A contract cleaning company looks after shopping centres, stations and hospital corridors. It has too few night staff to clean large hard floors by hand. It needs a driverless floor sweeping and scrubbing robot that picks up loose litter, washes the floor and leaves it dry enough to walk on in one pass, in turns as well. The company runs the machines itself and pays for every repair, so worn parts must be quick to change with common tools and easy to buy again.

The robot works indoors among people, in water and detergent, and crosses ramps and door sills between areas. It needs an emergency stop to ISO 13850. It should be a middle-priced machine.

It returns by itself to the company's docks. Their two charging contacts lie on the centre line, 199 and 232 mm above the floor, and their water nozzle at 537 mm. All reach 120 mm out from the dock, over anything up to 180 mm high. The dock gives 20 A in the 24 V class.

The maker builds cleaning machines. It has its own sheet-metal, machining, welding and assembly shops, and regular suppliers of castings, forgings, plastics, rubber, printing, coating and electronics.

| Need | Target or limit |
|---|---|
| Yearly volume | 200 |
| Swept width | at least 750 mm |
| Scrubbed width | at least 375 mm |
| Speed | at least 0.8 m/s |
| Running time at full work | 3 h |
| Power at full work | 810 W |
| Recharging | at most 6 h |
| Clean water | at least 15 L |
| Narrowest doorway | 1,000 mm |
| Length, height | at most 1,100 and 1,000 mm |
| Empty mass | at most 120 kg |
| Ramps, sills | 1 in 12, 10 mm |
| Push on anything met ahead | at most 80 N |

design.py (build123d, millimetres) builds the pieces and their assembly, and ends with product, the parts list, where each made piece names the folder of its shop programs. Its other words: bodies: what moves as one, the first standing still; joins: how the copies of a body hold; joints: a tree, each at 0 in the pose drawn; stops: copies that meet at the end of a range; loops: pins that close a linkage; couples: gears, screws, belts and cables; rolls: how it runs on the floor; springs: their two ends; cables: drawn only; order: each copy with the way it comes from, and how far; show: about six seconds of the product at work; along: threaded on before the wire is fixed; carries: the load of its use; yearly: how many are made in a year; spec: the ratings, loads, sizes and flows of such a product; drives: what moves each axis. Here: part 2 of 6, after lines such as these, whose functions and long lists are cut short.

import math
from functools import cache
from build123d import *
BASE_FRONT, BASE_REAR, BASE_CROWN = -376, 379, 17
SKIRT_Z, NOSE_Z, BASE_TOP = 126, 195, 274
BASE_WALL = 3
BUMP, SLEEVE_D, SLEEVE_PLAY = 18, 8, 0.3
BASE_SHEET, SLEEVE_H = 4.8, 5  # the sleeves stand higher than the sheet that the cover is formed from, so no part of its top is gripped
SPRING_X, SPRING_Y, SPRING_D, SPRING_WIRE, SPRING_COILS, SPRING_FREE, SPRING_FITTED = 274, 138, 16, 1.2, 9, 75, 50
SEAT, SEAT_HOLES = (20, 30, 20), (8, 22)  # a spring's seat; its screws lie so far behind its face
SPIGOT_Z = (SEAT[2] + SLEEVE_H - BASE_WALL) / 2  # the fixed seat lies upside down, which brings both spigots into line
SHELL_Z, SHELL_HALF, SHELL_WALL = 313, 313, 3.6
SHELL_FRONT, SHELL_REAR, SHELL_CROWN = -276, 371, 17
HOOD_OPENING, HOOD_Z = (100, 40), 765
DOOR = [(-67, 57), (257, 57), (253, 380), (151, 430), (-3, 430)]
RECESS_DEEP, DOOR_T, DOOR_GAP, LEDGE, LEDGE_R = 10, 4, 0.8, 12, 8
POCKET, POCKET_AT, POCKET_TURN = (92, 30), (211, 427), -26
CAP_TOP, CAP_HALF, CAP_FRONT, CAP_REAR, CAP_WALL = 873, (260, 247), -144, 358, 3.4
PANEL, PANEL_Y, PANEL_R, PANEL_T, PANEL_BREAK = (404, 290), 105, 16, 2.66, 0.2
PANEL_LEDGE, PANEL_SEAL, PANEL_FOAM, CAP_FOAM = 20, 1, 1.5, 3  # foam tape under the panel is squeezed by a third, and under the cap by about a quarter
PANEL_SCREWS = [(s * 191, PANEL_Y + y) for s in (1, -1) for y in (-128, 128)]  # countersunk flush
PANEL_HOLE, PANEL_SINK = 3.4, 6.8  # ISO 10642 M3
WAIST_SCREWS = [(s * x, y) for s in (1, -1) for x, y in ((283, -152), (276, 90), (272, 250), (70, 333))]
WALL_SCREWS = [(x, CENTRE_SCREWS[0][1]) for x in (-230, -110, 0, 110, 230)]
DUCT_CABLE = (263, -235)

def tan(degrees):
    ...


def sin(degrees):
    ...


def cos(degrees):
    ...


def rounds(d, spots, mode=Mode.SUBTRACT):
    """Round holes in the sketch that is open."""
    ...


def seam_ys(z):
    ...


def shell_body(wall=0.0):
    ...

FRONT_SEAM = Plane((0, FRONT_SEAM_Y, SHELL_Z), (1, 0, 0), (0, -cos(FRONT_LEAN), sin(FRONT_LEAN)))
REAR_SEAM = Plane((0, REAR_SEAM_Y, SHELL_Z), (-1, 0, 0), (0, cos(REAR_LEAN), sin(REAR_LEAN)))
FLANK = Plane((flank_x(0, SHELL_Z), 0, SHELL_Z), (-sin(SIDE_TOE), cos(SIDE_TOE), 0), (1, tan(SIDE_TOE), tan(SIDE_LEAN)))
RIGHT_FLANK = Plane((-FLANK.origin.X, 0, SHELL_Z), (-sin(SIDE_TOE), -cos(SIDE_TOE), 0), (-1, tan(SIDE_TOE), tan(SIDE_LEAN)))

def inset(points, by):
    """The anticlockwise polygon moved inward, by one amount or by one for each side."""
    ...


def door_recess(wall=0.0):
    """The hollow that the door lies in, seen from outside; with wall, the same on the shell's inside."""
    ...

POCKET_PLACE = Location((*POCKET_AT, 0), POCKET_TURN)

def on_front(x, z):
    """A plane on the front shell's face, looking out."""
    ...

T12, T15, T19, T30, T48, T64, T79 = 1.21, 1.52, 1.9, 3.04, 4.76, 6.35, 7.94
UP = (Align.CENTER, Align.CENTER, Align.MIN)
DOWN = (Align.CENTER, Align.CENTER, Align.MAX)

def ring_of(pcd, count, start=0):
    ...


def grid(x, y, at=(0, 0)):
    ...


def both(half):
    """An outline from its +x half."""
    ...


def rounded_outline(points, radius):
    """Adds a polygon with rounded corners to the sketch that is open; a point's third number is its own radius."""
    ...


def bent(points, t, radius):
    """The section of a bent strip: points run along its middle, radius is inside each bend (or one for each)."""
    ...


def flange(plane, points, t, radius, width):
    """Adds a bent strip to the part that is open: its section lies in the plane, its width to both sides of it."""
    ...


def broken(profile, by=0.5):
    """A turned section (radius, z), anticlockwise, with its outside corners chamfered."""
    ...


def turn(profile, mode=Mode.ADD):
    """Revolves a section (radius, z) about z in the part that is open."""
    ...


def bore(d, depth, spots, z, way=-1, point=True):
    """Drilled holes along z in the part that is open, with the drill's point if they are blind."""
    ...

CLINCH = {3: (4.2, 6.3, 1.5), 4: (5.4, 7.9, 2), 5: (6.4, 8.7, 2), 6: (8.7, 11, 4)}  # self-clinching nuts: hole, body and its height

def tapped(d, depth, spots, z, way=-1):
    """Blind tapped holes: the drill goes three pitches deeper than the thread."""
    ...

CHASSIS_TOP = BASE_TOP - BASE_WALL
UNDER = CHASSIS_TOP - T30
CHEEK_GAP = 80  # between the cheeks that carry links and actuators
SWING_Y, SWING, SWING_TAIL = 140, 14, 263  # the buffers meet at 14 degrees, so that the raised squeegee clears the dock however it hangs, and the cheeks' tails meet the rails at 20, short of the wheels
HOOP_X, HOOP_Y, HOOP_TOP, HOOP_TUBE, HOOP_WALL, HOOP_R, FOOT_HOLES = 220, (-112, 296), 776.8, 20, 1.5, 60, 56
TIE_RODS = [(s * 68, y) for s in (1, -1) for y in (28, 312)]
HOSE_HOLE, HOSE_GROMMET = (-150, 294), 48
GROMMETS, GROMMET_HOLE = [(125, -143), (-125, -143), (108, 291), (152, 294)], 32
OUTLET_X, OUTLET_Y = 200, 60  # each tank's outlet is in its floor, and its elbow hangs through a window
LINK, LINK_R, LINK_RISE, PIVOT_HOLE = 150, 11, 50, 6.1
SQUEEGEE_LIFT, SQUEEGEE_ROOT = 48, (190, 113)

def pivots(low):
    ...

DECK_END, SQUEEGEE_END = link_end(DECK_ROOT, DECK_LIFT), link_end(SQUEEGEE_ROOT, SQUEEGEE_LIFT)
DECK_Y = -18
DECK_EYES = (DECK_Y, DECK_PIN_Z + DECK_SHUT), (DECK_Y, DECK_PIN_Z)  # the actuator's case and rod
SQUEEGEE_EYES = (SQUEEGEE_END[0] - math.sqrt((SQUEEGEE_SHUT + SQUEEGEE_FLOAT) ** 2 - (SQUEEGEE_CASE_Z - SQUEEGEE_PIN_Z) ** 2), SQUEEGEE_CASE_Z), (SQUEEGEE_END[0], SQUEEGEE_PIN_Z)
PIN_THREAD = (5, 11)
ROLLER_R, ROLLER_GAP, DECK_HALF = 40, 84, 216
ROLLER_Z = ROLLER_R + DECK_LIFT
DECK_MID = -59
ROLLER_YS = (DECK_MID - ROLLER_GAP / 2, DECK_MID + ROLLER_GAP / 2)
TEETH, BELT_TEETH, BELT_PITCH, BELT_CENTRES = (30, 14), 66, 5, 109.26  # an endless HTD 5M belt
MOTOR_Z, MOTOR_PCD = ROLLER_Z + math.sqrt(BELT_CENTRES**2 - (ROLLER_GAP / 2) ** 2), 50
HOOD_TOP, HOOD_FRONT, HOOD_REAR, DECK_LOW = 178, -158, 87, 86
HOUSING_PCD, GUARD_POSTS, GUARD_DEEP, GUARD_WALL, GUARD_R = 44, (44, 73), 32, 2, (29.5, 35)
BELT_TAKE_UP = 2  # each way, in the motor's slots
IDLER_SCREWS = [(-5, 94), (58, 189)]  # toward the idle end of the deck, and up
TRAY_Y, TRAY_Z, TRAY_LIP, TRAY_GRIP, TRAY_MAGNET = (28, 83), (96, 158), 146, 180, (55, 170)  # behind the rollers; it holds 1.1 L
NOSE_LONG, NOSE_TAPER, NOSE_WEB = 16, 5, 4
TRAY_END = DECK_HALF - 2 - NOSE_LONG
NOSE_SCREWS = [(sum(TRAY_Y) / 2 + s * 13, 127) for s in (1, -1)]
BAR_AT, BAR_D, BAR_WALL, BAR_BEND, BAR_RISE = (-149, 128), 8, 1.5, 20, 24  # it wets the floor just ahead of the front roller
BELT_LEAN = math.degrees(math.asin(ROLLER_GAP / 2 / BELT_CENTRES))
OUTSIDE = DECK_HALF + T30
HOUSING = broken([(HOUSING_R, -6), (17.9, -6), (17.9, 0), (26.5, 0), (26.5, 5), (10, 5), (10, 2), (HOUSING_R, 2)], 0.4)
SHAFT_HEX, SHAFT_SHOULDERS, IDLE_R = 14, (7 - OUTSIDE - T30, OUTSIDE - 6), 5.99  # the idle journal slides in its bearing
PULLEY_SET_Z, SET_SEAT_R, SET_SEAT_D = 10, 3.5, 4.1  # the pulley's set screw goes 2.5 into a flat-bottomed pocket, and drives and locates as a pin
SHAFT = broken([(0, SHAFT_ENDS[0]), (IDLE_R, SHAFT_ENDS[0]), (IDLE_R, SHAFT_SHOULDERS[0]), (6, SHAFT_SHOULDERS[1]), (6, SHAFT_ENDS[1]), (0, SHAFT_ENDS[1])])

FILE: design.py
def deck_side(s):
    """It carries one roller's drive; the other roller is drawn out through it."""
    y, other, top, front, rear = *ROLLER_YS[::s], MOTOR_Z + 37, HOOD_FRONT - 2.5, HOOD_REAR + 3
    with BuildPart() as side:
        with BuildSketch():
            rounded_outline([(front, 120, 6), (front + 16, DECK_LOW, 4), (rear, DECK_LOW, 6), (rear, 184, 6), (DECK_MID + 72, 200), (DECK_MID + 24, top), (DECK_MID - 24, top), (DECK_MID - 72, 200), (front, 160, 6)], 15)
            rounds(BAR_D + 0.2, [BAR_AT])
            if s < 0:
                with Locations((sum(TRAY_Y) / 2, sum(TRAY_Z) / 2)):
                    RectangleRounded(TRAY_Y[1] - TRAY_Y[0] + 1.6, TRAY_Z[1] - TRAY_Z[0] + 1.6, 1.5, mode=Mode.SUBTRACT)
                rounds(15.2, [TRAY_MAGNET])
            with Locations((other, ROLLER_Z)):
                Circle(ROLLER_R + 1.5, mode=Mode.SUBTRACT)
                Rectangle(68, ROLLER_R, align=(Align.CENTER, Align.MAX), mode=Mode.SUBTRACT)
            rounds(CLINCH[4][0], [(DECK_MID + s * u, z) for u, z in IDLER_SCREWS])
            rounds(36.1, [(y, ROLLER_Z)])
            rounds(3, [(y + b, ROLLER_Z + a) for a, b in ring_of(HOUSING_PCD, 3)] + [(y + s * a * sin(BELT_LEAN), ROLLER_Z + a * cos(BELT_LEAN)) for a in GUARD_POSTS])
            for wide, spots in ((25.3, [(0, 0)]), (5.5, ring_of(MOTOR_PCD, 4))):
                with Locations(*((DECK_MID + a, MOTOR_Z + b) for a, b in spots)):
                    SlotCenterToCenter(2 * BELT_TAKE_UP, wide, rotation=90 - s * BELT_LEAN, mode=Mode.SUBTRACT)
        extrude(amount=T30)
    return side.part


def make_left_deck_side():
    return deck_side(1)


def make_right_deck_side():
    return deck_side(-1)


@cache
def make_idler_plate():
    """Two screws free it with its bearing, and the roller slides off its shaft."""
    with BuildPart() as plate:
        with BuildSketch():
            rounded_outline([(-13, DECK_LOW), (85, DECK_LOW), (85, 168), (70, 198), (32.5, 198), (-13, 102)], 5)
            with Locations((ROLLER_GAP / 2, ROLLER_Z)):
                rounds(36.1, [(0, 0)])
                rounds(3, ring_of(HOUSING_PCD, 3, 90))
            rounds(4.5, IDLER_SCREWS)
        extrude(amount=T30)
    return plate.part


@cache
def make_deck_cheek():
    y, z = DECK_END
    with BuildPart() as cheek:
        with BuildSketch():
            rounded_outline([(y + 8, HOOD_TOP, 0), (DECK_Y + 30, HOOD_TOP, 0), (DECK_Y + 14, 222), (y + 8, z + LINK_RISE + 11), (y - 13, z + LINK_RISE + 11), (y - 13, z - 12)], 10)
            rounds(PIVOT_HOLE, pivots(DECK_END))
            rounds(5.5, [DECK_EYES[1]])
        extrude(amount=T48)
    return cheek.part


def make_tray_rail():
    z, (front, rear) = TRAY_Z[0] - 0.1 - T15 / 2, TRAY_Y
    with BuildPart() as rail:
        flange(Plane.YZ, [(front - 0.8 - T15 / 2, z + 14), (front - 0.8 - T15 / 2, z), (rear + 0.8 + T15 / 2, z), (rear + 0.8 + T15 / 2, z + 14)], T15, T15, 2 * DECK_HALF)
        with BuildSketch(Plane((0, sum(TRAY_Y) / 2, z))):
            with GridLocations(140, 0, 3, 1):
                RectangleRounded(125, 34, 6)
        extrude(amount=T15, both=True, mode=Mode.SUBTRACT)
    return rail.part


def make_tray():
    """Water drains through its slotted floor, ahead of the squeegee."""
    (front, rear), floor, h = TRAY_Y, TRAY_Z[0] + T12 / 2, T12 / 2
    near, middle, reach = -OUTSIDE - T12, Plane.XZ.offset(-sum(TRAY_Y) / 2), T12 + 1.5
    with BuildPart() as tray:
        flange(Plane.YZ.offset((TRAY_END + near) / 2), [(front + h, TRAY_LIP), (front + h, floor), (rear - h, floor), (rear - h, TRAY_Z[1])], T12, 1.5, TRAY_END - near - 2 * reach - 1)
        flange(middle, [(0, floor), (TRAY_END - h, floor), (TRAY_END - h, TRAY_LIP)], T12, 1.5, rear - front - 2 * reach - 1)
        flange(middle, [(0, floor), (near + h, floor), (near + h, TRAY_GRIP), (-OUTSIDE - 18, TRAY_GRIP)], T12, 1.5, rear - front - 2 * reach - 1)  # stop and grip
        with BuildSketch(Plane((0, sum(TRAY_Y) / 2, floor))):
            with GridLocations(20, 0, 19, 1):
                SlotOverall(30, 2, rotation=90)
        extrude(amount=T12, both=True, mode=Mode.SUBTRACT)
        with Locations(Plane.YZ.location):
            bore(4.5, T12, NOSE_SCREWS, TRAY_END, point=False)
    return tray.part


def make_tray_nose():
    """It leads the tray into its window."""
    with BuildPart() as nose:
        for z, taper in ((0, 0), (NOSE_LONG, NOSE_TAPER)):
            with BuildSketch(Plane((sum(TRAY_Y) / 2, sum(TRAY_Z) / 2, z))):
                RectangleRounded(TRAY_Y[1] - TRAY_Y[0] - 2 * taper, TRAY_Z[1] - TRAY_Z[0] - 2 * taper, 3)
        loft(ruled=True)
        bore(4.5, NOSE_WEB, NOSE_SCREWS, NOSE_WEB, point=False)
        bore(9, NOSE_LONG - NOSE_WEB, NOSE_SCREWS, NOSE_LONG, point=False)
    return nose.part


@cache
def make_housing():
    with BuildPart() as housing:
        turn(HOUSING)
        bore(3.4, 5, ring_of(HOUSING_PCD, 3), 5, point=False)
    return housing.part


@cache
def make_roller_shaft():
    with BuildPart() as shaft:
        with BuildSketch(Plane.XY.offset(SHAFT_SHOULDERS[0])):
            RegularPolygon(SHAFT_HEX / 2, 6, major_radius=False)
        extrude(amount=SHAFT_SHOULDERS[1] - SHAFT_SHOULDERS[0])
        turn(SHAFT)
        with Locations(Location((SET_SEAT_R, 0, OUTSIDE + PULLEY_SET_Z), (0, 90, 0))):
            Cylinder(SET_SEAT_D / 2, 4, align=UP, mode=Mode.SUBTRACT)
    return shaft.part


def guard_body(wall=0):
    flare = (GUARD_R[1] - GUARD_R[0]) / BELT_CENTRES
    low, high = ((x - (r - wall) * flare, (wall - r) * math.sqrt(1 - flare**2)) for x, r in zip((0, BELT_CENTRES), GUARD_R))
    with BuildPart() as body:
        with BuildSketch():
            with BuildLine():
                Line(low, high)
                ThreePointArc(high, (BELT_CENTRES + GUARD_R[1] - wall, 0), (high[0], -high[1]))
                Line((high[0], -high[1]), (low[0], -low[1]))
                ThreePointArc((low[0], -low[1]), (wall - GUARD_R[0], 0), low)
            make_face()
        extrude(amount=GUARD_DEEP - wall, taper=1)
        fillet(body.edges().group_by(Axis.Z)[-1], 3.5 - wall)
    return body.part


@cache
def make_belt_guard():
    with BuildPart() as guard:
        add(guard_body())
        add(guard_body(GUARD_WALL), mode=Mode.SUBTRACT)
        with Locations(*((a, 0) for a in GUARD_POSTS)):
            Cone(3.4, 3.9, GUARD_DEEP, align=UP)
        fillet([e for e in guard.edges().filter_by_position(Axis.Z, GUARD_DEEP - GUARD_WALL - 0.01, GUARD_DEEP - GUARD_WALL + 0.01) if e.is_closed], 0.8)
        with Locations(*((a, 0) for a in GUARD_POSTS)):
            Cone(2, 1.7, GUARD_DEEP, align=UP, mode=Mode.SUBTRACT)
    return guard.part


# ---- Squeegee, drawn raised ----
BLADE_Z, BLADE_T, BEAM_TOP, WALL_LOW = (SQUEEGEE_LIFT, 118), 4, 115, 68
BEAM_UNDER = BEAM_TOP - T48
# Centre y, radius of the face that the blade lies on, the way that it looks, half angle, screw height, count and pitch.
REAR_ARC = dict(y=-207, r=671.5, way=1, half=38.4, z=80, count=11, pitch=6.5)
FRONT_ARC = dict(y=-443, r=860, way=-1, half=28.4, z=88, count=7, pitch=8)  # its wall meets the rear one, and shuts the suction room
BAND_H, NOTCH = 22, (8, 9)
KNOBS, GUIDES, SUPPORTS = ([(s * x, y) for s in (1, -1)] for x, y in ((166, 423), (394, 322), (302, 325)))
GUIDE_Z, SUPPORT_R = (129, 160), 20
SUCTION, SUCTION_D, SUCTION_TURN = (0, 440.8), 36, -80
CARRIER_TOP = BEAM_TOP + T48
# The carrier rolls about y in a bonded rubber bush (0.4 N m a degree). The blades follow the floor, and a tip that is trodden on goes down to it with under 4 N m on the links
ROLL_Z, ROLL, ROLL_Y, ROLL_H, ROLL_SCREWS = 143, 9.5, (368, 407), 30, (378, 397)
ROLL_BUSH = (8, 12, 22, 40, 35)  # bore, inner sleeve, outside, lengths of the inner and the outer sleeve
# Two lugs fork the bush; they are welded 0.4 wide, and the screw draws them onto its sleeve. When a tip snags they bear on the block's faces, and hold the beam off the tyre until it pulls out from under its knobs
LUG_Y, LUG_HALF, LUG_HOLE = [(sum(ROLL_Y) + s * ROLL_BUSH[3]) / 2 for s in (-1, 1)], 34, 8.4
CHEEK_LOW = ROLL_Z - (ROLL_Z - CARRIER_TOP - (CHEEK_GAP / 2 + T48) * sin(ROLL)) / cos(ROLL)  # the cheeks' lower edges stop the roll
BLOCK_Y, BLOCK_Z = (106, 160), (204, 251)
BLOCK_SCREWS = [(y, z) for y in (116, 148) for z in (213, 238)]
GUIDE_POST = broken([(0, BEAM_TOP), (8, BEAM_TOP), (8, GUIDE_Z[0]), (4.97, GUIDE_Z[0]), (4.97, GUIDE_Z[1] + 0.3), (0, GUIDE_Z[1] + 0.3)], 0.4)
SWING_THREADS, BLOCK_THREAD = ((8, 19), (8, 16)), (6, 13)
SWING_BUSH = (20, 23, 11.5, 30)  # ISO 3547: bore, outside, length and flange
# The swing pin bears a foot on the middle of the raised squeegee until the robot tips back onto the blades
SWING_PIN_R, SWING_FLANGE_R, SWING_PAST, SWING_WASHER_T = SWING_BUSH[0] / 2 - 0.03, 17, 1.8, 3  # its journal runs so far past each face of the block
SWING_PIN = broken([(0, BLOCK_Z[0] - SWING_PAST), (SWING_PIN_R, BLOCK_Z[0] - SWING_PAST), (SWING_PIN_R, BLOCK_Z[1] + SWING_PAST), (SWING_FLANGE_R, BLOCK_Z[1] + SWING_PAST), (SWING_FLANGE_R, UNDER - T64), (0, UNDER - T64)])


def arc_screws(arc, out=0):
    """Places on a blade's screw line, so far out from its wall; z looks outward."""
    angles = [(k - (arc["count"] - 1) / 2) * arc["pitch"] for k in range(arc["count"])]
    r = arc["r"] + arc["way"] * out
    return [Plane((r * sin(a), arc["y"] + r * cos(a), arc["z"]), (0, 0, 1), (arc["way"] * sin(a), arc["way"] * cos(a), 0)).location for a in angles]


def arc_strip(arc, out, t, low, high, hole, short=0):
    """A wall, blade or band of the squeegee."""
    r, half = arc["r"] + arc["way"] * out, arc["half"] - short
    with BuildPart() as strip:
        with BuildSketch(Plane((0, arc["y"], 0), (-sin(half), cos(half), 0), (cos(half), sin(half), 0))):
            Polygon((r, low), (r + arc["way"] * t, low), (r + arc["way"] * t, high), (r, high), align=None)
        revolve(axis=Axis((0, arc["y"], 0), (0, 0, -1)), revolution_arc=2 * half)
        with Locations(*arc_screws(arc)):
            Cylinder(hole / 2, 16, mode=Mode.SUBTRACT)
    return strip.part


def make_rear_wall():
    return arc_strip(REAR_ARC, -T48, T48, WALL_LOW, BEAM_UNDER, 5, 0.1)


def make_front_wall():
    return arc_strip(FRONT_ARC, -T48, T48, WALL_LOW, BEAM_UNDER, 5)


def make_rear_blade():
    return arc_strip(REAR_ARC, 0, BLADE_T, *BLADE_Z, 5.5)


def make_front_blade():
    with BuildPart() as blade:
        add(arc_strip(FRONT_ARC, 0, BLADE_T, BLADE_Z[0], BEAM_UNDER - 5, 5.5))
        with Locations(*arc_screws({**FRONT_ARC, "z": BLADE_Z[0], "count": 8, "pitch": 6})):  # the water comes in here
            Box(2 * NOTCH[1], NOTCH[0], 16, mode=Mode.SUBTRACT)
    return blade.part


def make_rear_band():
    return arc_strip(REAR_ARC, BLADE_T, T15, REAR_ARC["z"] - BAND_H / 2, REAR_ARC["z"] + BAND_H / 2, 5.5, 3.5)


def make_front_band():
    return arc_strip(FRONT_ARC, BLADE_T, T15, FRONT_ARC["z"] - BAND_H / 2, FRONT_ARC["z"] + BAND_H / 2, 5.5, 2.5)


def make_beam_top():
    with BuildPart() as top:
        with BuildSketch():
            rounds(2 * REAR_ARC["r"], [(0, REAR_ARC["y"])], Mode.ADD)
            rounds(2 * (FRONT_ARC["r"] - 6), [(0, FRONT_ARC["y"])])
            with Locations((0, 400)):
                Rectangle(834, 200, mode=Mode.INTERSECT)
            for s, (x, y) in zip((1, -1), SUPPORTS):
                SlotCenterPoint((s * 391, 303), (s * 394, 291), 42)
                SlotCenterPoint((x, y + 14), (x, y), 32)
            rounds(2 * REAR_ARC["r"], [(0, REAR_ARC["y"])], Mode.INTERSECT)
            rounds(8.6, KNOBS)
            rounds(8.5, SUPPORTS)
            rounds(SUCTION_D, [SUCTION])
        extrude(amount=T48)
    return top.part


def make_carrier():
    with BuildPart() as carrier:
        with BuildSketch():
            rounded_outline(both([(38, 354), (57, 368), (184, 404), (184, 440), (140, 440), (40, 418)]), 8)
            with Locations(*((x, y + 15) for x, y in KNOBS)):  # open to the rear: a beam that snags pulls out from under its knobs
                SlotCenterToCenter(30, 8.6, rotation=90, mode=Mode.SUBTRACT)
        extrude(amount=T48)
    return carrier.part


def roll_lug(hole):
    with BuildPart() as lug:
        with BuildSketch():
            rounded_outline(both([(LUG_HALF, CARRIER_TOP, 0), (LUG_HALF, ROLL_Z - 8), (8, ROLL_Z + 12)]), 8)
            rounds(hole, [(0, ROLL_Z)])
        extrude(amount=T79)
    return lug.part


def make_roll_lug():
    return roll_lug(ROLL_BUSH[0])


def make_rear_roll_lug():
    return roll_lug(LUG_HOLE)


def make_roll_block():
    with BuildPart() as block:
        with Locations((0, sum(ROLL_Y) / 2, ROLL_Z)):
            Box(CHEEK_GAP, ROLL_Y[1] - ROLL_Y[0], ROLL_H)
            Cylinder(ROLL_BUSH[2] / 2, ROLL_BUSH[3], rotation=(90, 0, 0), mode=Mode.SUBTRACT)
        for s in (1, -1):
            with Locations(Plane.YZ.location):
                tapped(*BLOCK_THREAD, [(y, ROLL_Z) for y in ROLL_SCREWS], s * CHEEK_GAP / 2, -s)
    return block.part


@cache
def make_carrier_cheek():
    y, z = SQUEEGEE_END
    with BuildPart() as cheek:
        with BuildSketch():
            rounded_outline([(y - 12, CHEEK_LOW, 6), (ROLL_Y[1], CHEEK_LOW, 2), (ROLL_Y[1], ROLL_Z + ROLL_H / 2, 6), (y + 12, 168), (y + 12, z + LINK_RISE + 12), (y - 12, z + LINK_RISE + 12)], 11)
            rounds(6.6, [(at, ROLL_Z) for at in ROLL_SCREWS])
            rounds(PIVOT_HOLE, pivots(SQUEEGEE_END))
            rounds(5.5, [SQUEEGEE_EYES[1]])
        extrude(amount=T48)
    return cheek.part


@cache
def make_swing_cheek():
    y, z = SQUEEGEE_ROOT
    with BuildPart() as cheek:
        with BuildSketch():
            rounded_outline([(BLOCK_Y[0], 250), (BLOCK_Y[0], BLOCK_Z[0] - 2), (y - 14, z - 13), (y + 14, z - 13), (y + 14, 190), (SWING_TAIL, 230, 4), (SWING_TAIL, 250, 4)], 8)
            rounds(PIVOT_HOLE, pivots(SQUEEGEE_ROOT))
            rounds(6.6, BLOCK_SCREWS)
            rounds(5.5, [SQUEEGEE_EYES[0]])
        extrude(amount=T48)
    return cheek.part


def make_swing_block():
    with BuildPart() as block:
        with Locations((0, sum(BLOCK_Y) / 2, BLOCK_Z[0])):
            Box(CHEEK_GAP, BLOCK_Y[1] - BLOCK_Y[0], BLOCK_Z[1] - BLOCK_Z[0], align=UP)
        bore(SWING_BUSH[1], BLOCK_Z[1] - BLOCK_Z[0], [(0, SWING_Y)], BLOCK_Z[1], point=False)
        for s in (1, -1):
            with Locations(Plane.YZ.location):
                tapped(*BLOCK_THREAD, BLOCK_SCREWS, s * CHEEK_GAP / 2, -s)
    return block.part


def make_swing_pin():
    with BuildPart() as pin:
        turn(SWING_PIN)
        tapped(*SWING_THREADS[1], [(0, 0)], SWING_PIN[-1][1])
        tapped(*SWING_THREADS[0], [(0, 0)], SWING_PIN[0][1], 1)
    return pin.part


@cache
def make_guide_post():
    with BuildPart() as post:
        turn(GUIDE_POST)
        tapped(*PIN_THREAD, [(0, 0)], GUIDE_POST[-1][1])
    return post.part


# ---- Waist ----
WAIST = [(266, -195), (304, -195), (287, 340), (115, 360)]  # middle of the band, from its left front end
WAIST_R, WAIST_TOP, CEILING_Z = [24, 58, 12], 320, 314
WAIST_FOOT = CHASSIS_TOP + SLEEVE_H  # the base cover slides under the tabs
VENT_Y, VENT_LONG, VENT_Z, WAIST_SEAM_Y = -46, 176, (284, 290, 296, 302, 308), 48
# Two moulded fascias carry the band round the front corners to the lidar. Their ledges lie under its beam, and their walls behind it.
FASCIA_TIERS = [(286, -269.5, 28, 313.5), (291, -257.5, 30, 311.5), (CEILING_Z, -239.5, 32, 309.5)]  # two ledges and the wall: top, front, inner end, flank
FASCIA_END, FASCIA_WALL, FASCIA_DRAFT, RIB_DRAFT, FASCIA_R = -170, 2.5, 3, 1, 8
GATE_AT, GATE_CLEAR = (170, -216), 10  # a hole in the ceiling clears each gate's vestige
FASCIA_RIBS, RIB_W, FASCIA_BLOCK, PROUD = (116, 173, 230), 3, (233, 273), 2.5  # ribs on the right; on the left a block, which houses the side brush's cable
FASCIA_STUDS = [(42, -216), (215, -216)]  # they hang on studs in the slot's ceiling
FASCIA_TOP_END = Plane.XZ.offset(1.5 * T15 + 0.2 - WAIST[0][1])  # the top ends at the waist wall, and the tail laps the band's corner
CEILING_STUDS = [(s * x, y) for s in (1, -1) for x, y in FASCIA_STUDS]
REAR_EYE_Z, REAR_EYE_D = 298, 18  # the rear camera
INTAKE_AT, INTAKE = (-100, -218), (86, 30)  # cooling air comes in through the slot's ceiling


def waist_tab(x, y):
    """The upright plane through a screw of the band, with its x toward the band, and the band's distance."""
    (ax, ay), (bx, by) = WAIST[1:3]
    out = Vector(math.copysign(by - ay, x), ax - bx).normalized() if abs(x) > WAIST[3][0] else Vector(0, 1)
    wall = Vector(math.copysign(ax, x), ay) if abs(x) > WAIST[3][0] else Vector(*WAIST[3])
    return Plane((x, y, 0), out, out.cross(Vector(0, 0, 1))), (wall - Vector(x, y)).dot(out)


def make_waist_band():
    low = WAIST_FOOT + 2 * T15
    with BuildPart() as band:
        with BuildSketch(Plane.XY.offset(low)):
            add(bent(both(WAIST), T15, WAIST_R + WAIST_R[::-1]))
        extrude(amount=WAIST_TOP - low)
        for spot in WAIST_SCREWS:
            plane, far = waist_tab(*spot)
            flange(plane, [(-8, WAIST_FOOT + T15 / 2), (far, WAIST_FOOT + T15 / 2), (far, low + 1)], T15, T15, 24)
        bore(5, 2, WAIST_SCREWS, WAIST_FOOT + T15, point=False)
        for s in (1, -1):
            plane, far = waist_tab(s * WAIST[1][0], VENT_Y)
            with BuildSketch(Plane(plane.origin + plane.x_dir * far, plane.z_dir * -1, plane.x_dir)):
                with Locations(*((0, z) for z in VENT_Z)):
                    SlotOverall(VENT_LONG, 2.5)
                with Locations((s * (WAIST_SEAM_Y - VENT_Y), VENT_Z[2] + 1)):
                    SlotOverall(30, 1.6, rotation=90)
            extrude(amount=3, both=True, mode=Mode.SUBTRACT)
        with Locations(Location((0, WAIST[3][1], REAR_EYE_Z), (90, 0, 0))):
            Cylinder(REAR_EYE_D / 2 + 0.15, 6, mode=Mode.SUBTRACT)
    return band.part


def make_waist_wall():
    half, y = WAIST[0][0] - 0.5, WAIST[0][1]
    with BuildPart() as wall:
        flange(Plane.YZ, [(WALL_SCREWS[0][1] + 8, WAIST_FOOT + T15 / 2), (y, WAIST_FOOT + T15 / 2), (y, CEILING_Z + T15 / 2), (-268, CEILING_Z + T15 / 2)], T15, T15, 2 * half)
        with BuildSketch(Plane.XY.offset(BASE_TOP)):
            rounded_outline([(half, -150, 0), (-half, -150, 0), (-half, -254), (-228, -268), (228, -268), (half, -254)], 8)
            rounds(5, WALL_SCREWS)
            rounds(10, [DUCT_CABLE])
            rounds(4, CEILING_STUDS)
            rounds(GATE_CLEAR, [(s * GATE_AT[0], GATE_AT[1]) for s in (1, -1)])
            with Locations(INTAKE_AT):
                RectangleRounded(*INTAKE, 5, mode=Mode.SUBTRACT)
        extrude(amount=50, mode=Mode.INTERSECT)
    return wall.part


def fascia_tier(top, front, near, far, wall=0.0):
    """One drafted step of the left fascia; with wall, the room under it, which is open to the rear."""
    sweep_r, back = FASCIA_END - front, FASCIA_END + 4 + 4 * (wall > 0)
    with BuildPart() as tier:
        for z in (WAIST_FOOT, min(top - wall, CEILING_Z)):
            by = wall + (z - WAIST_FOOT) * tan(FASCIA_DRAFT)
            with BuildSketch(Plane.XY.offset(z)):
                rounded_outline([(near + by, front + by, FASCIA_R - by), (far - by, front + by, sweep_r - by), (far - by, back + wall - by), (near + by, back + wall - by)], 0)
        loft(ruled=True)
    return tier.part


def fascia_slice(near, far):
    """What lies between two drafted faces across the fascia."""
    lean = (CEILING_Z - WAIST_FOOT) * tan(RIB_DRAFT)
    with BuildPart() as slab:
        with BuildSketch(Plane.XZ.offset(-WAIST[0][1])):
            Polygon((near, WAIST_FOOT), (far, WAIST_FOOT), (far - lean, CEILING_Z), (near + lean, CEILING_Z), align=None)
        extrude(amount=WAIST[0][1] - SHELL_FRONT)
    return slab.part


def coved(room):
    """Rounds the top of a room, which leaves the moulding's inside corners round."""
    return fillet(room.edges().group_by(Axis.Z)[-1], FASCIA_WALL / 2)


@cache
def fascia_body(block, wall=0.0):
    """The stepped outside, with its block or its ribs; with wall, the room inside, which is open toward the lidar for the cooling air."""
    (_, nose, near, widest), _, (_, front, _, far) = FASCIA_TIERS
    tiers = [fascia_tier(*tier, wall) for tier in FASCIA_TIERS]
    more = [fascia_tier(CEILING_Z, nose - PROUD, near, widest + PROUD, wall) & fascia_slice(FASCIA_BLOCK[0] + wall, FASCIA_BLOCK[1] - wall)] if block else []
    if wall:
        tiers[-1] = fascia_tier(CEILING_Z, front, 10, far, wall)
        tiers, more = [coved(room) for room in tiers + more], [tiers[-1].split(FASCIA_TOP_END, Keep.BOTTOM)]
    elif not block:
        more = [fascia_tier(*tier, -PROUD) & fascia_slice(x - RIB_W / 2, x + RIB_W / 2) for tier in FASCIA_TIERS for x in FASCIA_RIBS]
    with BuildPart() as body:
        add(tiers[0])
        for tier in tiers[1:]:
            add(tier)
            if not wall:
                fillet([edge for edge in body.edges(Select.NEW) if edge.bounding_box().min.Y < FASCIA_END + 1], FASCIA_WALL / 2)
        for feature in more:
            add(feature)
    return body.part


def fascia(block):
    outside, room = fascia_body(block), fascia_body(block, FASCIA_WALL)
    with BuildPart() as skin:
        add(outside)
        add(room, mode=Mode.SUBTRACT)
        behind = room.faces().sort_by(Axis.Z)[-1].split(FASCIA_TOP_END, Keep.BOTTOM)
        extrude(behind, FASCIA_WALL, dir=(0, 0, 1), mode=Mode.SUBTRACT)
        with BuildSketch(Plane.XY.offset(CEILING_Z)):
            rounds(4.5, FASCIA_STUDS, Mode.ADD)
            if block:
                rounds(RUBBER_GROMMET_OD + 1, [DUCT_CABLE], Mode.ADD)
            else:
                with Locations((-INTAKE_AT[0], INTAKE_AT[1])):
                    RectangleRounded(*INTAKE, 5)
        extrude(amount=-FASCIA_WALL, mode=Mode.SUBTRACT)
    return skin.part


def make_left_fascia():
    return fascia(True)


def make_right_fascia():
    return mirror(fascia(False), Plane.YZ)


@cache
def make_spring_seat():
    """Its face is at y = 0, and its spigot points along -y."""
    with BuildPart() as block:
        Box(*SEAT, align=(Align.CENTER, Align.MIN, Align.MIN))
        with Locations(Location((0, 0, SPIGOT_Z), (90, 0, 0))):
            Cone(6, 5, 8, align=UP)
        bore(4.5, SEAT[2], [(0, back) for back in SEAT_HOLES], SEAT[2], point=False)
    return block.part


@cache
def make_bumper_spring():
    with BuildPart() as spring:
        turn([(SPRING_D / 2 - SPRING_WIRE, 0), (SPRING_D / 2, 0), (SPRING_D / 2, SPRING_FITTED), (SPRING_D / 2 - SPRING_WIRE, SPRING_FITTED)])
    return spring.part


# ---- Upper frame, tanks and electronics box
TOP_PLATE_TOP, TOP_BOLT_X, BUSH_HOLE = HOOP_TOP + T30, 110, 10.1
SHELL_SCREWS = [(s * x, y) for x, y in ((250, -108), (234, 310)) for s in (1, -1)]
BOX_HALF, BOX_Z, BOX_DEEP = 242, (352, 680), 60
BOX_BACK = HOOP_Y[0] - HOOP_TUBE / 2
BOX_BOLTS = [(s * HOOP_X, z) for s in (1, -1) for z in (420, 610)]
LID_POSTS = grid(402, 302, (0, sum(BOX_Z) / 2))
GLANDS = {20: (-170, 170), 32: (-125, -72, 72, 125)}  # thread and places: the battery's cables, and four looms
BOX = Plane((0, BOX_BACK - T19, 0), (1, 0, 0), (0, -1, 0)).location  # the box's floor: x across, y up
# Name: place on the box's floor, size, distance between the two screws.
UNITS = {"Computer": ((-130, 610), (130, 100, 42), 144), "Wheel driver": ((40, 615), (150, 97, 32), 162), "Converter": ((166, 545), (64, 58, 26), 76),
         "Contactor": ((160, 470), (50, 56, 48), 64), "Fuse holder": ((150, 405), (70, 26, 28), 82), "Safety relay": ((35, 405), (100, 23, 50), 112),
         "Charge diode": ((168, 620), (44, 40, 26), 56)}
ANTENNAS, ANTENNA_D = [BOX * Location((x, BOX_Z[1], 24), (-90, 0, 0)) for x in (-220, -50)], 12  # on the box's top, behind the plastic shell and cap
# A fan on the lid draws 8 L/s of room air through a foam pad in the waist. The box's 50 W warm it by 5 K; it leaves by the lid's slots, and carries the vacuum motor's heat out of the shell's vents at 10 K over the room
COOLER_AT, COOLER, COOLER_BORE, COOLER_HOLES = (INTAKE_AT[0], 420), (80, 80, 25), 76, grid(71.5, 71.5)
COOLER_SEAT = BOX * Pos(*COOLER_AT, BOX_DEEP + T12)
AIR_DUCT, AIR_DUCT_TOP, AIR_DUCT_HOLES, AIR_PAD = (96, 60), 48, [(57, -10), (-57, -10)], 12
AIR_MOUTH = CEILING_Z + T15 + 1
PAD_STUDS = [(s * 25, AIR_MOUTH + 2 * T12 + AIR_PAD + 2 - COOLER_AT[1]) for s in (1, -1)]  # the pad lies between these and the lid's tongue, and is pulled out through the intake
LID_NUTS = [(COOLER_AT[0] + x, COOLER_AT[1] + y) for x, y in COOLER_HOLES + AIR_DUCT_HOLES]
LID_SLOT, LID_SLOTS = (40, 4), [(48 * (k - 3.5), z) for k in range(8) for z in (630, 640, 650)]
LOOM_SOCKET = ((40, -88), (70, 24, 22), 82)  # on the top plate: shell and panel unplug here
FILL_COUPLER = ((140, 274), (20, 40, 20), 34)  # and so does the fill hose
TOP_THREADS = {4: [(x + s * pitch / 2, y) for (x, y), _, pitch in (LOOM_SOCKET, FILL_COUPLER) for s in (1, -1)], 5: SHELL_SCREWS}
BOARDS = {"Power board": ((-125, 470), (160, 110)), "Control board": ((40, 490), (120, 90))}
BOARD_T, BOARD_EDGE, STANDOFF_H = 1.6, 5, 8
STUDS = [(70, -3), (70, 17)]  # the power board's M4 screw terminals, plus and minus
TANK_X, TANK_Y, TANK_TOP, TANK_BEVEL, TANK_R, TANK_WALL = (92, 255), (-94, 262), 720, 90, 14, 5
TANK_FEET, TANK_FOOT_D = [(132, -55), (132, 65)], 36  # they locate the tank in the chassis
TANK_MIDDLE, TANK_RIBS, TANK_PARTING = sum(TANK_Y) / 2, (405, 595), 132
HATCH_Y, HATCH_Z, HATCH_D, HATCH_BORE = 85, 470, 150, 140  # square behind the right door: an arm reaches floor, outlet and float cage through it
TUNNELS, TUNNEL_R, TUNNEL_DRAFT = [(HATCH_Y + y, z) for y in (-90, 90) for z in (400, 545)], 16, 3  # they tie the recovery tank's sides together against the fan's 15 kPa
BATTERY, BATTERY_Y, MAT_T = (168, 260, 295), 170, 3

BATTERY_TOP = CHASSIS_TOP + MAT_T + BATTERY[2]
FAN_Y, FAN_PCD, FLOAT_X = 90, 110, -128
PUMP_Y, VALVE_Y, PUMP_HOLES, VALVE_HOLES = 185, 290, grid(56, 60), [(0, 24), (0, -24)]
FOOT_T, ISOLATOR_HOLES = 3.5, [(32, 0), (-32, 0)]  # the feet of pump, valve and isolator
LEVEL_X, LEVEL_Y, OVERFLOW_Z, DRAIN_REACH, FEED_REACH = 128, -40, 640, 22, 14
BALL_R, CAGE_SEAT_R, CAGE_SEAT, CAGE_FLOOR = 17, 14, -75, -151  # the float ball, and its cage's seat and floor from the tank's top
BALL_RISE = round(CAGE_SEAT - math.sqrt(BALL_R**2 - CAGE_SEAT_R**2) - CAGE_FLOOR - BALL_R, 2)
TIE_ROD, TIE_ROD_TOP = 475, 733


def board_holes(size):
    return grid(size[0] - 2 * BOARD_EDGE, size[1] - 2 * BOARD_EDGE)


BOX_THREADS = {3: [(x + a, y + b) for (x, y), size in BOARDS.values() for a, b in board_holes(size)], 4: LID_POSTS + [(x + s * pitch / 2, y) for (x, y), _, pitch in UNITS.values() for s in (1, -1)]}


def on_bevel(side, y, down, lift=0):
    """A plane on a tank's bevel, so far down from its top edge."""
    normal = Vector(side, 0, 1).normalized()
    return Plane(Vector(side * (TANK_X[1] - TANK_BEVEL + down * cos(45)), y, TANK_TOP - down * sin(45)) + normal * lift, (0, 1, 0), normal)


def on_tank_end(x, z):
    """A plane on a tank's rear end; the elbow that sits there points down."""
    return Plane((x, TANK_Y[1], z), (-1, 0, 0), (0, 1, 0))


def in_tank_floor(side):
    """A plane under a tank; the elbow that sits there points to the rear."""
    return Plane((side * OUTLET_X, OUTLET_Y, CHASSIS_TOP), (1, 0, 0), (0, 0, -1))


# Each port: its plane, looking out, and its bore.
# The clean tank's float valve shuts at z = 625, under the overflow, and that lies under the filler, which faces the open left door.
# The recovery tank's ball shuts its standpipe at a level of 630, while the cage's windows are still clear of the water and 40 under the inlet.
CLEAN_PORTS = {"filler": (on_bevel(1, 50, 85), 50), "outlet": (in_tank_floor(1), 14), "overflow": (on_tank_end(GROMMETS[3][0], OVERFLOW_Z), 20), "inlet": (Plane((133, 205, TANK_TOP)), 30), "level": (Plane((LEVEL_X, LEVEL_Y, TANK_TOP)), 16)}
RECOVERY_PORTS = {"inlet": (on_tank_end(HOSE_HOLE[0], 685), 36), "drain": (in_tank_floor(-1), 29), "float": (Plane((FLOAT_X, FAN_Y, TANK_TOP)), 44),
                  "level": (Plane((-LEVEL_X, LEVEL_Y, TANK_TOP)), 16), "hatch": (Plane((-TANK_X[1], HATCH_Y, HATCH_Z), (0, 1, 0), (-1, 0, 0)), HATCH_D)}
ISOLATOR = on_bevel(1, 130, 30, T30)


@cache
def tank_body(side, wall=0.0):
    (near, far), top = TANK_X, TANK_TOP
    section = inset([(near, CHASSIS_TOP), (far, CHASSIS_TOP), (far, top - TANK_BEVEL), (far - TANK_BEVEL, top), (near, top)], wall)
    with BuildPart() as body:
        with BuildSketch(Plane.XZ.offset(-TANK_MIDDLE)):
            Polygon(*((side * x, z) for x, z in section[::side]), align=None)
        extrude(amount=(TANK_Y[1] - TANK_Y[0]) / 2 - wall, both=True)
        fillet(body.edges(), TANK_R - wall)
        with BuildSketch(Plane.XZ.offset(-TANK_MIDDLE)):  # ribs against the water's weight
            flare = wall * tan(15)
            for x, way, z in [(x, way, z) for x, way in ((near + wall, 1), (far - wall, -1)) for z in TANK_RIBS] if side > 0 else [(-near - wall, -1, HATCH_Z)]:
                Polygon(*[(x + way * deep, z + up) for deep, up in ((-3, -27 - flare), (8, -8 - flare), (8, 8 + flare), (-3, 27 + flare))][::way], align=None)
        extrude(amount=TANK_Y[1] - TANK_Y[0], both=True, mode=Mode.SUBTRACT)
        if side < 0:
            radius = lambda x: TUNNEL_R + wall + abs(x - TANK_PARTING) * tan(TUNNEL_DRAFT)
            a, b = near + wall, far - wall
            for y, z in TUNNELS:
                with BuildSketch(Plane((0, y, z), (-1, 0, 0), (0, 0, -1))):
                    rounded_outline([(a - 5, 0), (b + 5, 0), (b + 5, 42), (b, 42), (b, radius(b), 10 - wall), (TANK_PARTING, radius(TANK_PARTING)), (a, radius(a), 10 - wall), (a, 42), (a - 5, 42)], 0)
                revolve(axis=Axis((0, y, z), (1, 0, 0)), mode=Mode.SUBTRACT)
        r = TANK_FOOT_D / 2 - wall * tan(22.5)
        with Locations(*((side * x, y, CHASSIS_TOP + wall) for x, y in TANK_FEET)):
            Cone(r - 5, r, 5, align=(Align.CENTER, Align.CENTER, Align.MAX))
    return body.part


def tank(side, ports):
    with BuildPart() as vessel:
        add(tank_body(side))
        add(tank_body(side, TANK_WALL), mode=Mode.SUBTRACT)
        for plane, d in ports:
            with Locations(plane.location):
                Cylinder(d / 2, 2 * TANK_WALL + 4, mode=Mode.SUBTRACT)
    return vessel.part


def make_clean_tank():
    return tank(1, CLEAN_PORTS.values())


def make_recovery_tank():
    return tank(-1, RECOVERY_PORTS.values())


def make_tank_clamp():
    edge, z = TANK_X[1] - TANK_BEVEL + T30 / 2 * tan(22.5), TANK_TOP + T30 / 2
    with BuildPart() as clamp:
        flange(Plane.XZ.offset(-170), both([(edge + 58 * cos(45), z - 58 * sin(45)), (edge, z)]), T30, 4, 316)
        with BuildSketch(Plane.XY.offset(TANK_TOP - 60)):
            rounded_outline(both([(90, 12), (110, 40), (162, 40), (162, 88), (230, 88), (230, 174), (104, 174), (90, 328)]), 0)  # cut away for filler and fill valve
            rounds(6.6, TIE_RODS)
            rounds(5.5, [(x, FAN_Y + y) for x, y in ring_of(FAN_PCD, 3, 0)])
            rounds(48, [(0, FAN_Y)])
            rounds(54, [(FLOAT_X, FAN_Y)])
        extrude(amount=70, mode=Mode.INTERSECT)
        with Locations(ISOLATOR.location):
            bore(4, T30, ISOLATOR_HOLES, 0, point=False)
    return clamp.part


def make_battery_clamp():
    with BuildPart() as clamp:
        with BuildSketch():
            rounded_outline(both([(80, 17), (80, 48), (36, 48), (36, 104), (44, 112), (44, 292), (80, 292), (80, 323)]), 5)
            rounds(6.6, TIE_RODS)
            rounds(4, [(x, PUMP_Y + y) for x, y in PUMP_HOLES] + [(x, VALVE_Y + y) for x, y in VALVE_HOLES])
        extrude(amount=T30)
    return clamp.part


def make_battery_mat():
    with BuildPart() as mat:
        with BuildSketch():
            with Locations((0, BATTERY_Y)):
                RectangleRounded(*BATTERY[:2], 8)
            rounds(20, [(0, SWING_Y)])
        extrude(amount=MAT_T)
    return mat.part


@cache
def make_hoop():
    z, low = HOOP_TOP - HOOP_TUBE / 2, CHASSIS_TOP + T48
    with BuildPart() as hoop:
        with BuildLine(Plane.XZ):
            FilletPolyline(*both([(HOOP_X, low), (HOOP_X, z)]), radius=HOOP_R)
        with BuildSketch(Plane((HOOP_X, 0, low))):
            RectangleRounded(HOOP_TUBE, HOOP_TUBE, 2 * HOOP_WALL)
            offset(amount=-HOOP_WALL, mode=Mode.SUBTRACT)
        sweep()
        bore(BUSH_HOLE, HOOP_TUBE, [(TOP_BOLT_X, 0), (-TOP_BOLT_X, 0)], HOOP_TOP, point=False)
        with BuildSketch(Plane.XZ):
            rounds(BUSH_HOLE, BOX_BOLTS, Mode.ADD)
        extrude(amount=HOOP_TUBE, both=True, mode=Mode.SUBTRACT)
    return hoop.part


@cache
def make_hoop_foot():
    with BuildPart() as foot:
        with BuildSketch():
            RectangleRounded(FOOT_HOLES + 22, 30, 5)
            rounds(7, [(FOOT_HOLES / 2, 0), (-FOOT_HOLES / 2, 0)])
        extrude(amount=T48)
    return foot.part


def make_top_plate():
    with BuildPart() as plate:
        with BuildSketch():
            rounded_outline(both([(260, -128), (260, -90), (223, -60), (223, 285), (244, 296), (244, 322)]), 6)
            with Locations((0, 95)):
                RectangleRounded(362, 330, 30, mode=Mode.SUBTRACT)
            rounds(6.6, [(s * TOP_BOLT_X, y) for s in (1, -1) for y in HOOP_Y])
            rounds(PANEL_HOLE, PANEL_SCREWS)
            for d, spots in TOP_THREADS.items():
                rounds(CLINCH[d][0], spots)
        extrude(amount=T30)
    return plate.part


POST_THREAD = (3, 10)
PANEL_POST = broken([(0, TOP_PLATE_TOP), (6, TOP_PLATE_TOP), (6, CAP_TOP - PANEL_T - PANEL_SEAL - CAP_WALL), (0, CAP_TOP - PANEL_T - PANEL_SEAL - CAP_WALL)])


@cache
def make_panel_post():
    with BuildPart() as post:
        turn(PANEL_POST)
        tapped(*POST_THREAD, [(0, 0)], PANEL_POST[0][1], 1)
        tapped(*POST_THREAD, [(0, 0)], PANEL_POST[-1][1])
    return post.part


def make_box():
    """Its corners are filled with sealant but for a weep hole in the lower two."""
    (low, high), h, reach = BOX_Z, T19 / 2, 2 * T19
    with BuildPart() as box:
        flange(Plane((0, (low + high) / 2, 0), (1, 0, 0), (0, -1, 0)), both([(BOX_HALF - h, BOX_DEEP), (BOX_HALF - h, -h)]), T19, T19, high - low - 2 * reach - 1)
        flange(Plane.YZ, [(low + h, BOX_DEEP), (low + h, -h), (high - h, -h), (high - h, BOX_DEEP)], T19, T19, 2 * (BOX_HALF - reach) - 1)
        with BuildSketch():
            rounds(6.6, BOX_BOLTS, Mode.ADD)
            for d, spots in BOX_THREADS.items():
                rounds(CLINCH[d][0], spots, Mode.ADD)
        extrude(amount=-T19, mode=Mode.SUBTRACT)
        for d, places in GLANDS.items():
            with Locations(*(Location((x, low, BOX_DEEP / 2), (90, 0, 0)) for x in places)):
                Cylinder(d / 2 + 0.2, 6, mode=Mode.SUBTRACT)
        with Locations(*(BOX.inverse() * at for at in ANTENNAS)):
            Cylinder(ANTENNA_D / 2 + 0.2, 6, mode=Mode.SUBTRACT)
    return box.part


def make_box_lid():
    """Its lip leads drips over the box's top edge, and its tongue is the air duct's back."""
    top, low = BOX_Z[1] + 2 * T12, AIR_MOUTH + T12 / 2
    with BuildPart() as lid:
        flange(Plane.YZ, [(BOX_Z[0], T12 / 2), (top, T12 / 2), (top, -12)], T12, T12, 2 * BOX_HALF)
        flange(Plane.YZ.offset(COOLER_AT[0]), [(BOX_Z[0] + 1, T12 / 2), (low, T12 / 2), (low, 17)], T12, T12, AIR_DUCT[0] - 3)
        with BuildSketch():
            rounds(4.5, LID_POSTS, Mode.ADD)
            rounds(CLINCH[4][0], LID_NUTS, Mode.ADD)
            with Locations(COOLER_AT):
                Circle(COOLER_BORE / 2)
            with Locations(*LID_SLOTS):
                SlotOverall(*LID_SLOT)
        extrude(amount=T12, mode=Mode.SUBTRACT)
    return lid.part


def make_air_duct():
    """It covers the fan on the lid, and its mouth stands over the intake; y is up and z forward. Its two upper corners are filled with sealant."""
    (wide, deep), h, low, side = AIR_DUCT, T12 / 2, AIR_MOUTH - COOLER_AT[1], AIR_DUCT_TOP - 2 * T12 - 0.5
    with BuildPart() as duct:
        flange(Plane.XZ.offset(-(low + side) / 2), both([(AIR_DUCT_HOLES[0][0] + 8, h), (wide / 2 - h, h), (wide / 2 - h, deep - h)]), T12, T12, side - low)
        flange(Plane.YZ, [(0, deep - h), (AIR_DUCT_TOP - h, deep - h), (AIR_DUCT_TOP - h, 0.5)], T12, T12, wide - 4 * T12 - 1)
        bore(4.5, T12, AIR_DUCT_HOLES, T12, point=False)
        bore(4, T12, PAD_STUDS, deep, point=False)
    return duct.part


def board(name, terminals=()):
    with BuildPart() as laminate:
        with BuildSketch():
            Rectangle(*BOARDS[name][1])
            rounds(3.2, board_holes(BOARDS[name][1]))
            if terminals:
                rounds(4.3, terminals)
        extrude(amount=BOARD_T)
    return laminate.part


def make_power_board():
    return board("Power board", STUDS)


def make_control_board():
    return board("Control board")


# ---- Fittings of the skin ----
SCREEN, SCREEN_Y, SCREEN_DEEP = (275, 158), 75, 24
FRAME_T, FRAME_W = 8, 10  # the screen lies sunk in a well, under this frame
STOP_AT, BUTTONS = (-182, 138), [(-182, 182), (-182, 214)]
BLOCK_H, GLUE = 14, 0.08
SCREEN_Z = CAP_TOP - PANEL_T - FRAME_T - 2 * GLUE
HOOD_FACE = on_front(0, HOOD_Z).location
CAMERA, CAMERA_HOLES = (90, 25, 25), [(22.5, 0), (-22.5, 0)]  # a stereo depth camera with two M3 holes in its back
WINDOW_AT, WINDOW, WINDOW_TOP = Location((0, -15, 15), (56, 0, 0)), (116, 27, 2), 98  # it narrows toward the hood's nose
HOOD_CAMERA = WINDOW_AT * Pos(0, 0, -3 - CAMERA[2])
POCKET_TILT, POCKET_LIP = 48, (13.5, -4.5)  # the camera looks so far out from the flank, and its upper edge lies just behind the opening's
POCKET_LENS = Location((0, *POCKET_LIP), (90 - POCKET_TILT, 0, 0)) * Pos(0, -CAMERA[1] / 2, -CAMERA[2])
POCKET_CAMERA = POCKET_PLACE * POCKET_LENS
USB_AT, USB_SLOT = (36, 0), (14, 8)
SPLICE_T, SPLICE_LAP, SPLICE_FOOT = 5, ((17, 14), (22, 10)), (WAIST_TOP + BLOCK_H + 1, 420)  # front and rear; the laps are on the side shell and on the end shell
HINGE_GAP, DOOR_OPEN = 2, 100
DOOR_FACE = DOOR_T + HINGE_GAP - RECESS_DEEP
HINGE_WAY = (Vector(*DOOR[4]) - Vector(*DOOR[0])).normalized()
# On the flank; z runs up the pin, x points across the door.
HINGES = [Plane(Vector(*DOOR[0], DOOR_FACE) + HINGE_WAY * along + Vector(-HINGE_WAY.Y, HINGE_WAY.X) * 2.8, (HINGE_WAY.Y, -HINGE_WAY.X, 0), HINGE_WAY).location for along in (70, 310)]
CATCH_AT, BUMPER_AT = (DOOR[1][0] - 8, 220), (DOOR[1][0] - 8, 180)
CONTACT, CONTACT_Y, CONTACT_FLOOR = (60, 11), BASE_REAR - BASE_WALL - 3, 7.4


def mirrored(place):
    """The place on the right flank that answers to one on the left; the piece's y is turned over."""
    flip = lambda v: Vector(-v.X, v.Y, v.Z)
    return Plane(flip(place.position), flip(place.x_axis.direction), flip(place.z_axis.direction)).location


def flanks(*places):
    left = [FLANK.location * place for place in places]
    return left + [mirrored(place) for place in left]


def make_top_panel():
    with BuildPart() as panel:
        with BuildSketch():
            with Locations((0, PANEL_Y)):
                RectangleRounded(*PANEL, PANEL_R)
            with Locations((0, SCREEN_Y)):
                RectangleRounded(*SCREEN, 4, mode=Mode.SUBTRACT)
        extrude(amount=PANEL_T)
        chamfer(panel.edges().group_by(Axis.Z)[-1], PANEL_BREAK)
        bore(22.3, PANEL_T, [STOP_AT], PANEL_T, point=False)  # IEC 60947-5-1
        bore(12.2, PANEL_T, BUTTONS, PANEL_T, point=False)
        with Locations(*((x, y, PANEL_T) for x, y in PANEL_SCREWS)):
            CounterSinkHole(PANEL_HOLE / 2, PANEL_SINK / 2, PANEL_T, 90)
    return panel.part


def make_screen_frame():
    with BuildPart() as frame:
        with BuildSketch():
            RectangleRounded(SCREEN[0] + 2 * FRAME_W, SCREEN[1] + 2 * FRAME_W, FRAME_W)
            RectangleRounded(*SCREEN, 4, mode=Mode.SUBTRACT)
        extrude(amount=FRAME_T)
    return frame.part


def corner_block(side, rear, kind):
    """Bonded across a seam of the shell: a hanger is solid, and screwed to the top plate through a steel sleeve, and a rest stands on the waist band."""
    z, high, near = {"hanger": (TOP_PLATE_TOP, BLOCK_H, SHELL_SCREWS[2 * rear][0] - 10), "rest": (WAIST_TOP, BLOCK_H, 268 if rear else 292)}[kind]
    y = seam_ys(z)[rear] + (-8 if rear else 4)
    with BuildPart() as block:
        with Locations((side * (near + 35), y, z)):
            Box(70, 50, high, align=UP)
        add(shell_body(SHELL_WALL + GLUE), mode=Mode.INTERSECT)
        if kind == "hanger":
            bore(SLEEVE_D + 0.2, BLOCK_H, [SHELL_SCREWS[2 * rear + (side < 0)]], z, 1, False)
    return block.part


SEAMS = FRONT_SEAM, REAR_SEAM


def splice(side, rear, upper=False):
    """Two backing strips are bonded behind each seam, end to end from its rest or sonars up to its hanger."""
    seam, (flat, curved), long = SEAMS[rear], SPLICE_LAP[rear], (TOP_PLATE_TOP - SPLICE_FOOT[rear]) / 2
    with BuildPart() as blank:
        with Locations((side * SHELL_HALF, 0, SPLICE_FOOT[rear] + upper * long)):
            Box(200, 1000, long - 1, align=UP)
        split(bisect_by=seam.offset(-flat), keep=Keep.TOP)
        split(bisect_by=seam.offset(curved), keep=Keep.BOTTOM)
        split(bisect_by=(FLANK if side > 0 else RIGHT_FLANK).offset(-3 * SPLICE_T), keep=Keep.TOP)
        add(shell_body(SHELL_WALL + GLUE), mode=Mode.INTERSECT)
        add(shell_body(SHELL_WALL + SPLICE_T), mode=Mode.SUBTRACT)
    with BuildPart() as strip:
        add(seam.to_local_coords(blank.part))
    return strip.part


def make_front_left_hanger():
    return corner_block(1, False, "hanger")


def make_front_right_hanger():
    return corner_block(-1, False, "hanger")


def make_rear_left_hanger():
    return corner_block(1, True, "hanger")


def make_rear_right_hanger():
    return corner_block(-1, True, "hanger")


def make_front_left_rest():
    return corner_block(1, False, "rest")


def make_front_right_rest():
    return corner_block(-1, False, "rest")


def make_rear_left_rest():
    return corner_block(1, True, "rest")


def make_rear_right_rest():
    return corner_block(-1, True, "rest")


def make_front_left_splice():
    return splice(1, False)


def make_front_right_splice():
    return splice(-1, False)


def make_rear_left_splice():
    return splice(1, True)


def make_rear_right_splice():
    return splice(-1, True)


def make_front_left_upper_splice():
    return splice(1, False, True)


def make_front_right_upper_splice():
    return splice(-1, False, True)


def make_rear_left_upper_splice():
    return splice(1, True, True)


def make_rear_right_upper_splice():
    return splice(-1, True, True)


def window_corners(play=0):
    return both([(WINDOW[0] / 2 + play, -WINDOW[1] / 2 - play, 1.5), (WINDOW_TOP / 2 + play, WINDOW[1] / 2 + play, 5)])


def make_hood():
    with BuildPart() as plug:
        with BuildSketch(Plane.XY.offset(2)):
            RectangleRounded(HOOD_OPENING[0] - 0.6, HOOD_OPENING[1] - 0.6, 5)
        extrude(amount=-19)
        split(bisect_by=Plane(HOOD_CAMERA * Pos(0, 0, -3)), keep=Keep.TOP)
    with BuildPart() as hood:
        for z, wide, narrow, low, high, r in ((-4, 128, 108, -26.5, 30, 12), (12, 121, 104, -26.5, 17.5, 11), (22, 116, 104, -26.5, 6, 9), (28, 113, 104, -26.5, -4, 8)):
            with BuildSketch(Plane.XY.offset(z)):
                rounded_outline([(wide / 2, low, 3), (narrow / 2, high, r), (-narrow / 2, high, r), (-wide / 2, low, 3)], 0)
        loft()
        split(bisect_by=Plane(WINDOW_AT), keep=Keep.BOTTOM)
        add(Plane(HOOD_FACE).to_local_coords(shell_body(-GLUE)), mode=Mode.SUBTRACT)
        add(plug.part)
        with Locations(HOOD_CAMERA):
            Box(CAMERA[0] + 0.6, CAMERA[1] + 0.6, 40, align=UP, mode=Mode.SUBTRACT)
            bore(3.4, 3, CAMERA_HOLES, 0, point=False)
            bore(6.5, 9, CAMERA_HOLES, -3, point=False)
            with Locations(USB_AT):
                Box(*USB_SLOT, 12, align=DOWN, mode=Mode.SUBTRACT)
        with BuildSketch(Plane(WINDOW_AT)):
            rounded_outline(window_corners(0.15), 0)
        extrude(amount=WINDOW[2] + 0.5, both=True, mode=Mode.SUBTRACT)
    return hood.part


def make_window():
    with BuildPart() as window:
        with BuildSketch():
            rounded_outline(window_corners(), 0)
        extrude(amount=WINDOW[2])
    return window.part


@cache
def make_left_pocket():
    """The camera slides in from below, and looks out through a funnel."""
    (long, wide), section, half = POCKET, Plane(POCKET_PLACE * Plane.YZ.location), CAMERA[1] / 2
    on_camera = lambda up, out: tuple((POCKET_LENS * Pos(0, up, out)).position)[1:]
    face = -SHELL_WALL - GLUE
    with BuildPart() as pocket:
        with BuildSketch(section):
            Polygon((-wide / 2 - 4, face), (-wide / 2 - 4, -18), on_camera(-half, CAMERA[2] - 5), on_camera(-half, -3), on_camera(half + 3.5, -3), (wide / 2 + 20, face), align=None)
        extrude(amount=long / 2 + 4, both=True)
        add(door_recess(SHELL_WALL + GLUE), mode=Mode.SUBTRACT)
        with BuildSketch(section):
            Polygon((-wide / 2, 0), (-wide / 2, -13), on_camera(-half, CAMERA[2]), on_camera(half, CAMERA[2]), (POCKET_LIP[0], 0), align=None)
        extrude(amount=long / 2, both=True, mode=Mode.SUBTRACT)
        with Locations(POCKET_CAMERA * Pos(0, -10, 0)):
            Box(CAMERA[0] + 0.6, CAMERA[1] + 20.6, CAMERA[2] + 0.4, align=UP, mode=Mode.SUBTRACT)
        with Locations(POCKET_CAMERA):
            bore(3.4, 5, CAMERA_HOLES, 0, point=False)
            with Locations(USB_AT):
                Box(*USB_SLOT, 5, align=DOWN, mode=Mode.SUBTRACT)
    return pocket.part


def make_right_pocket():
    return mirror(make_left_pocket(), Plane.YZ)
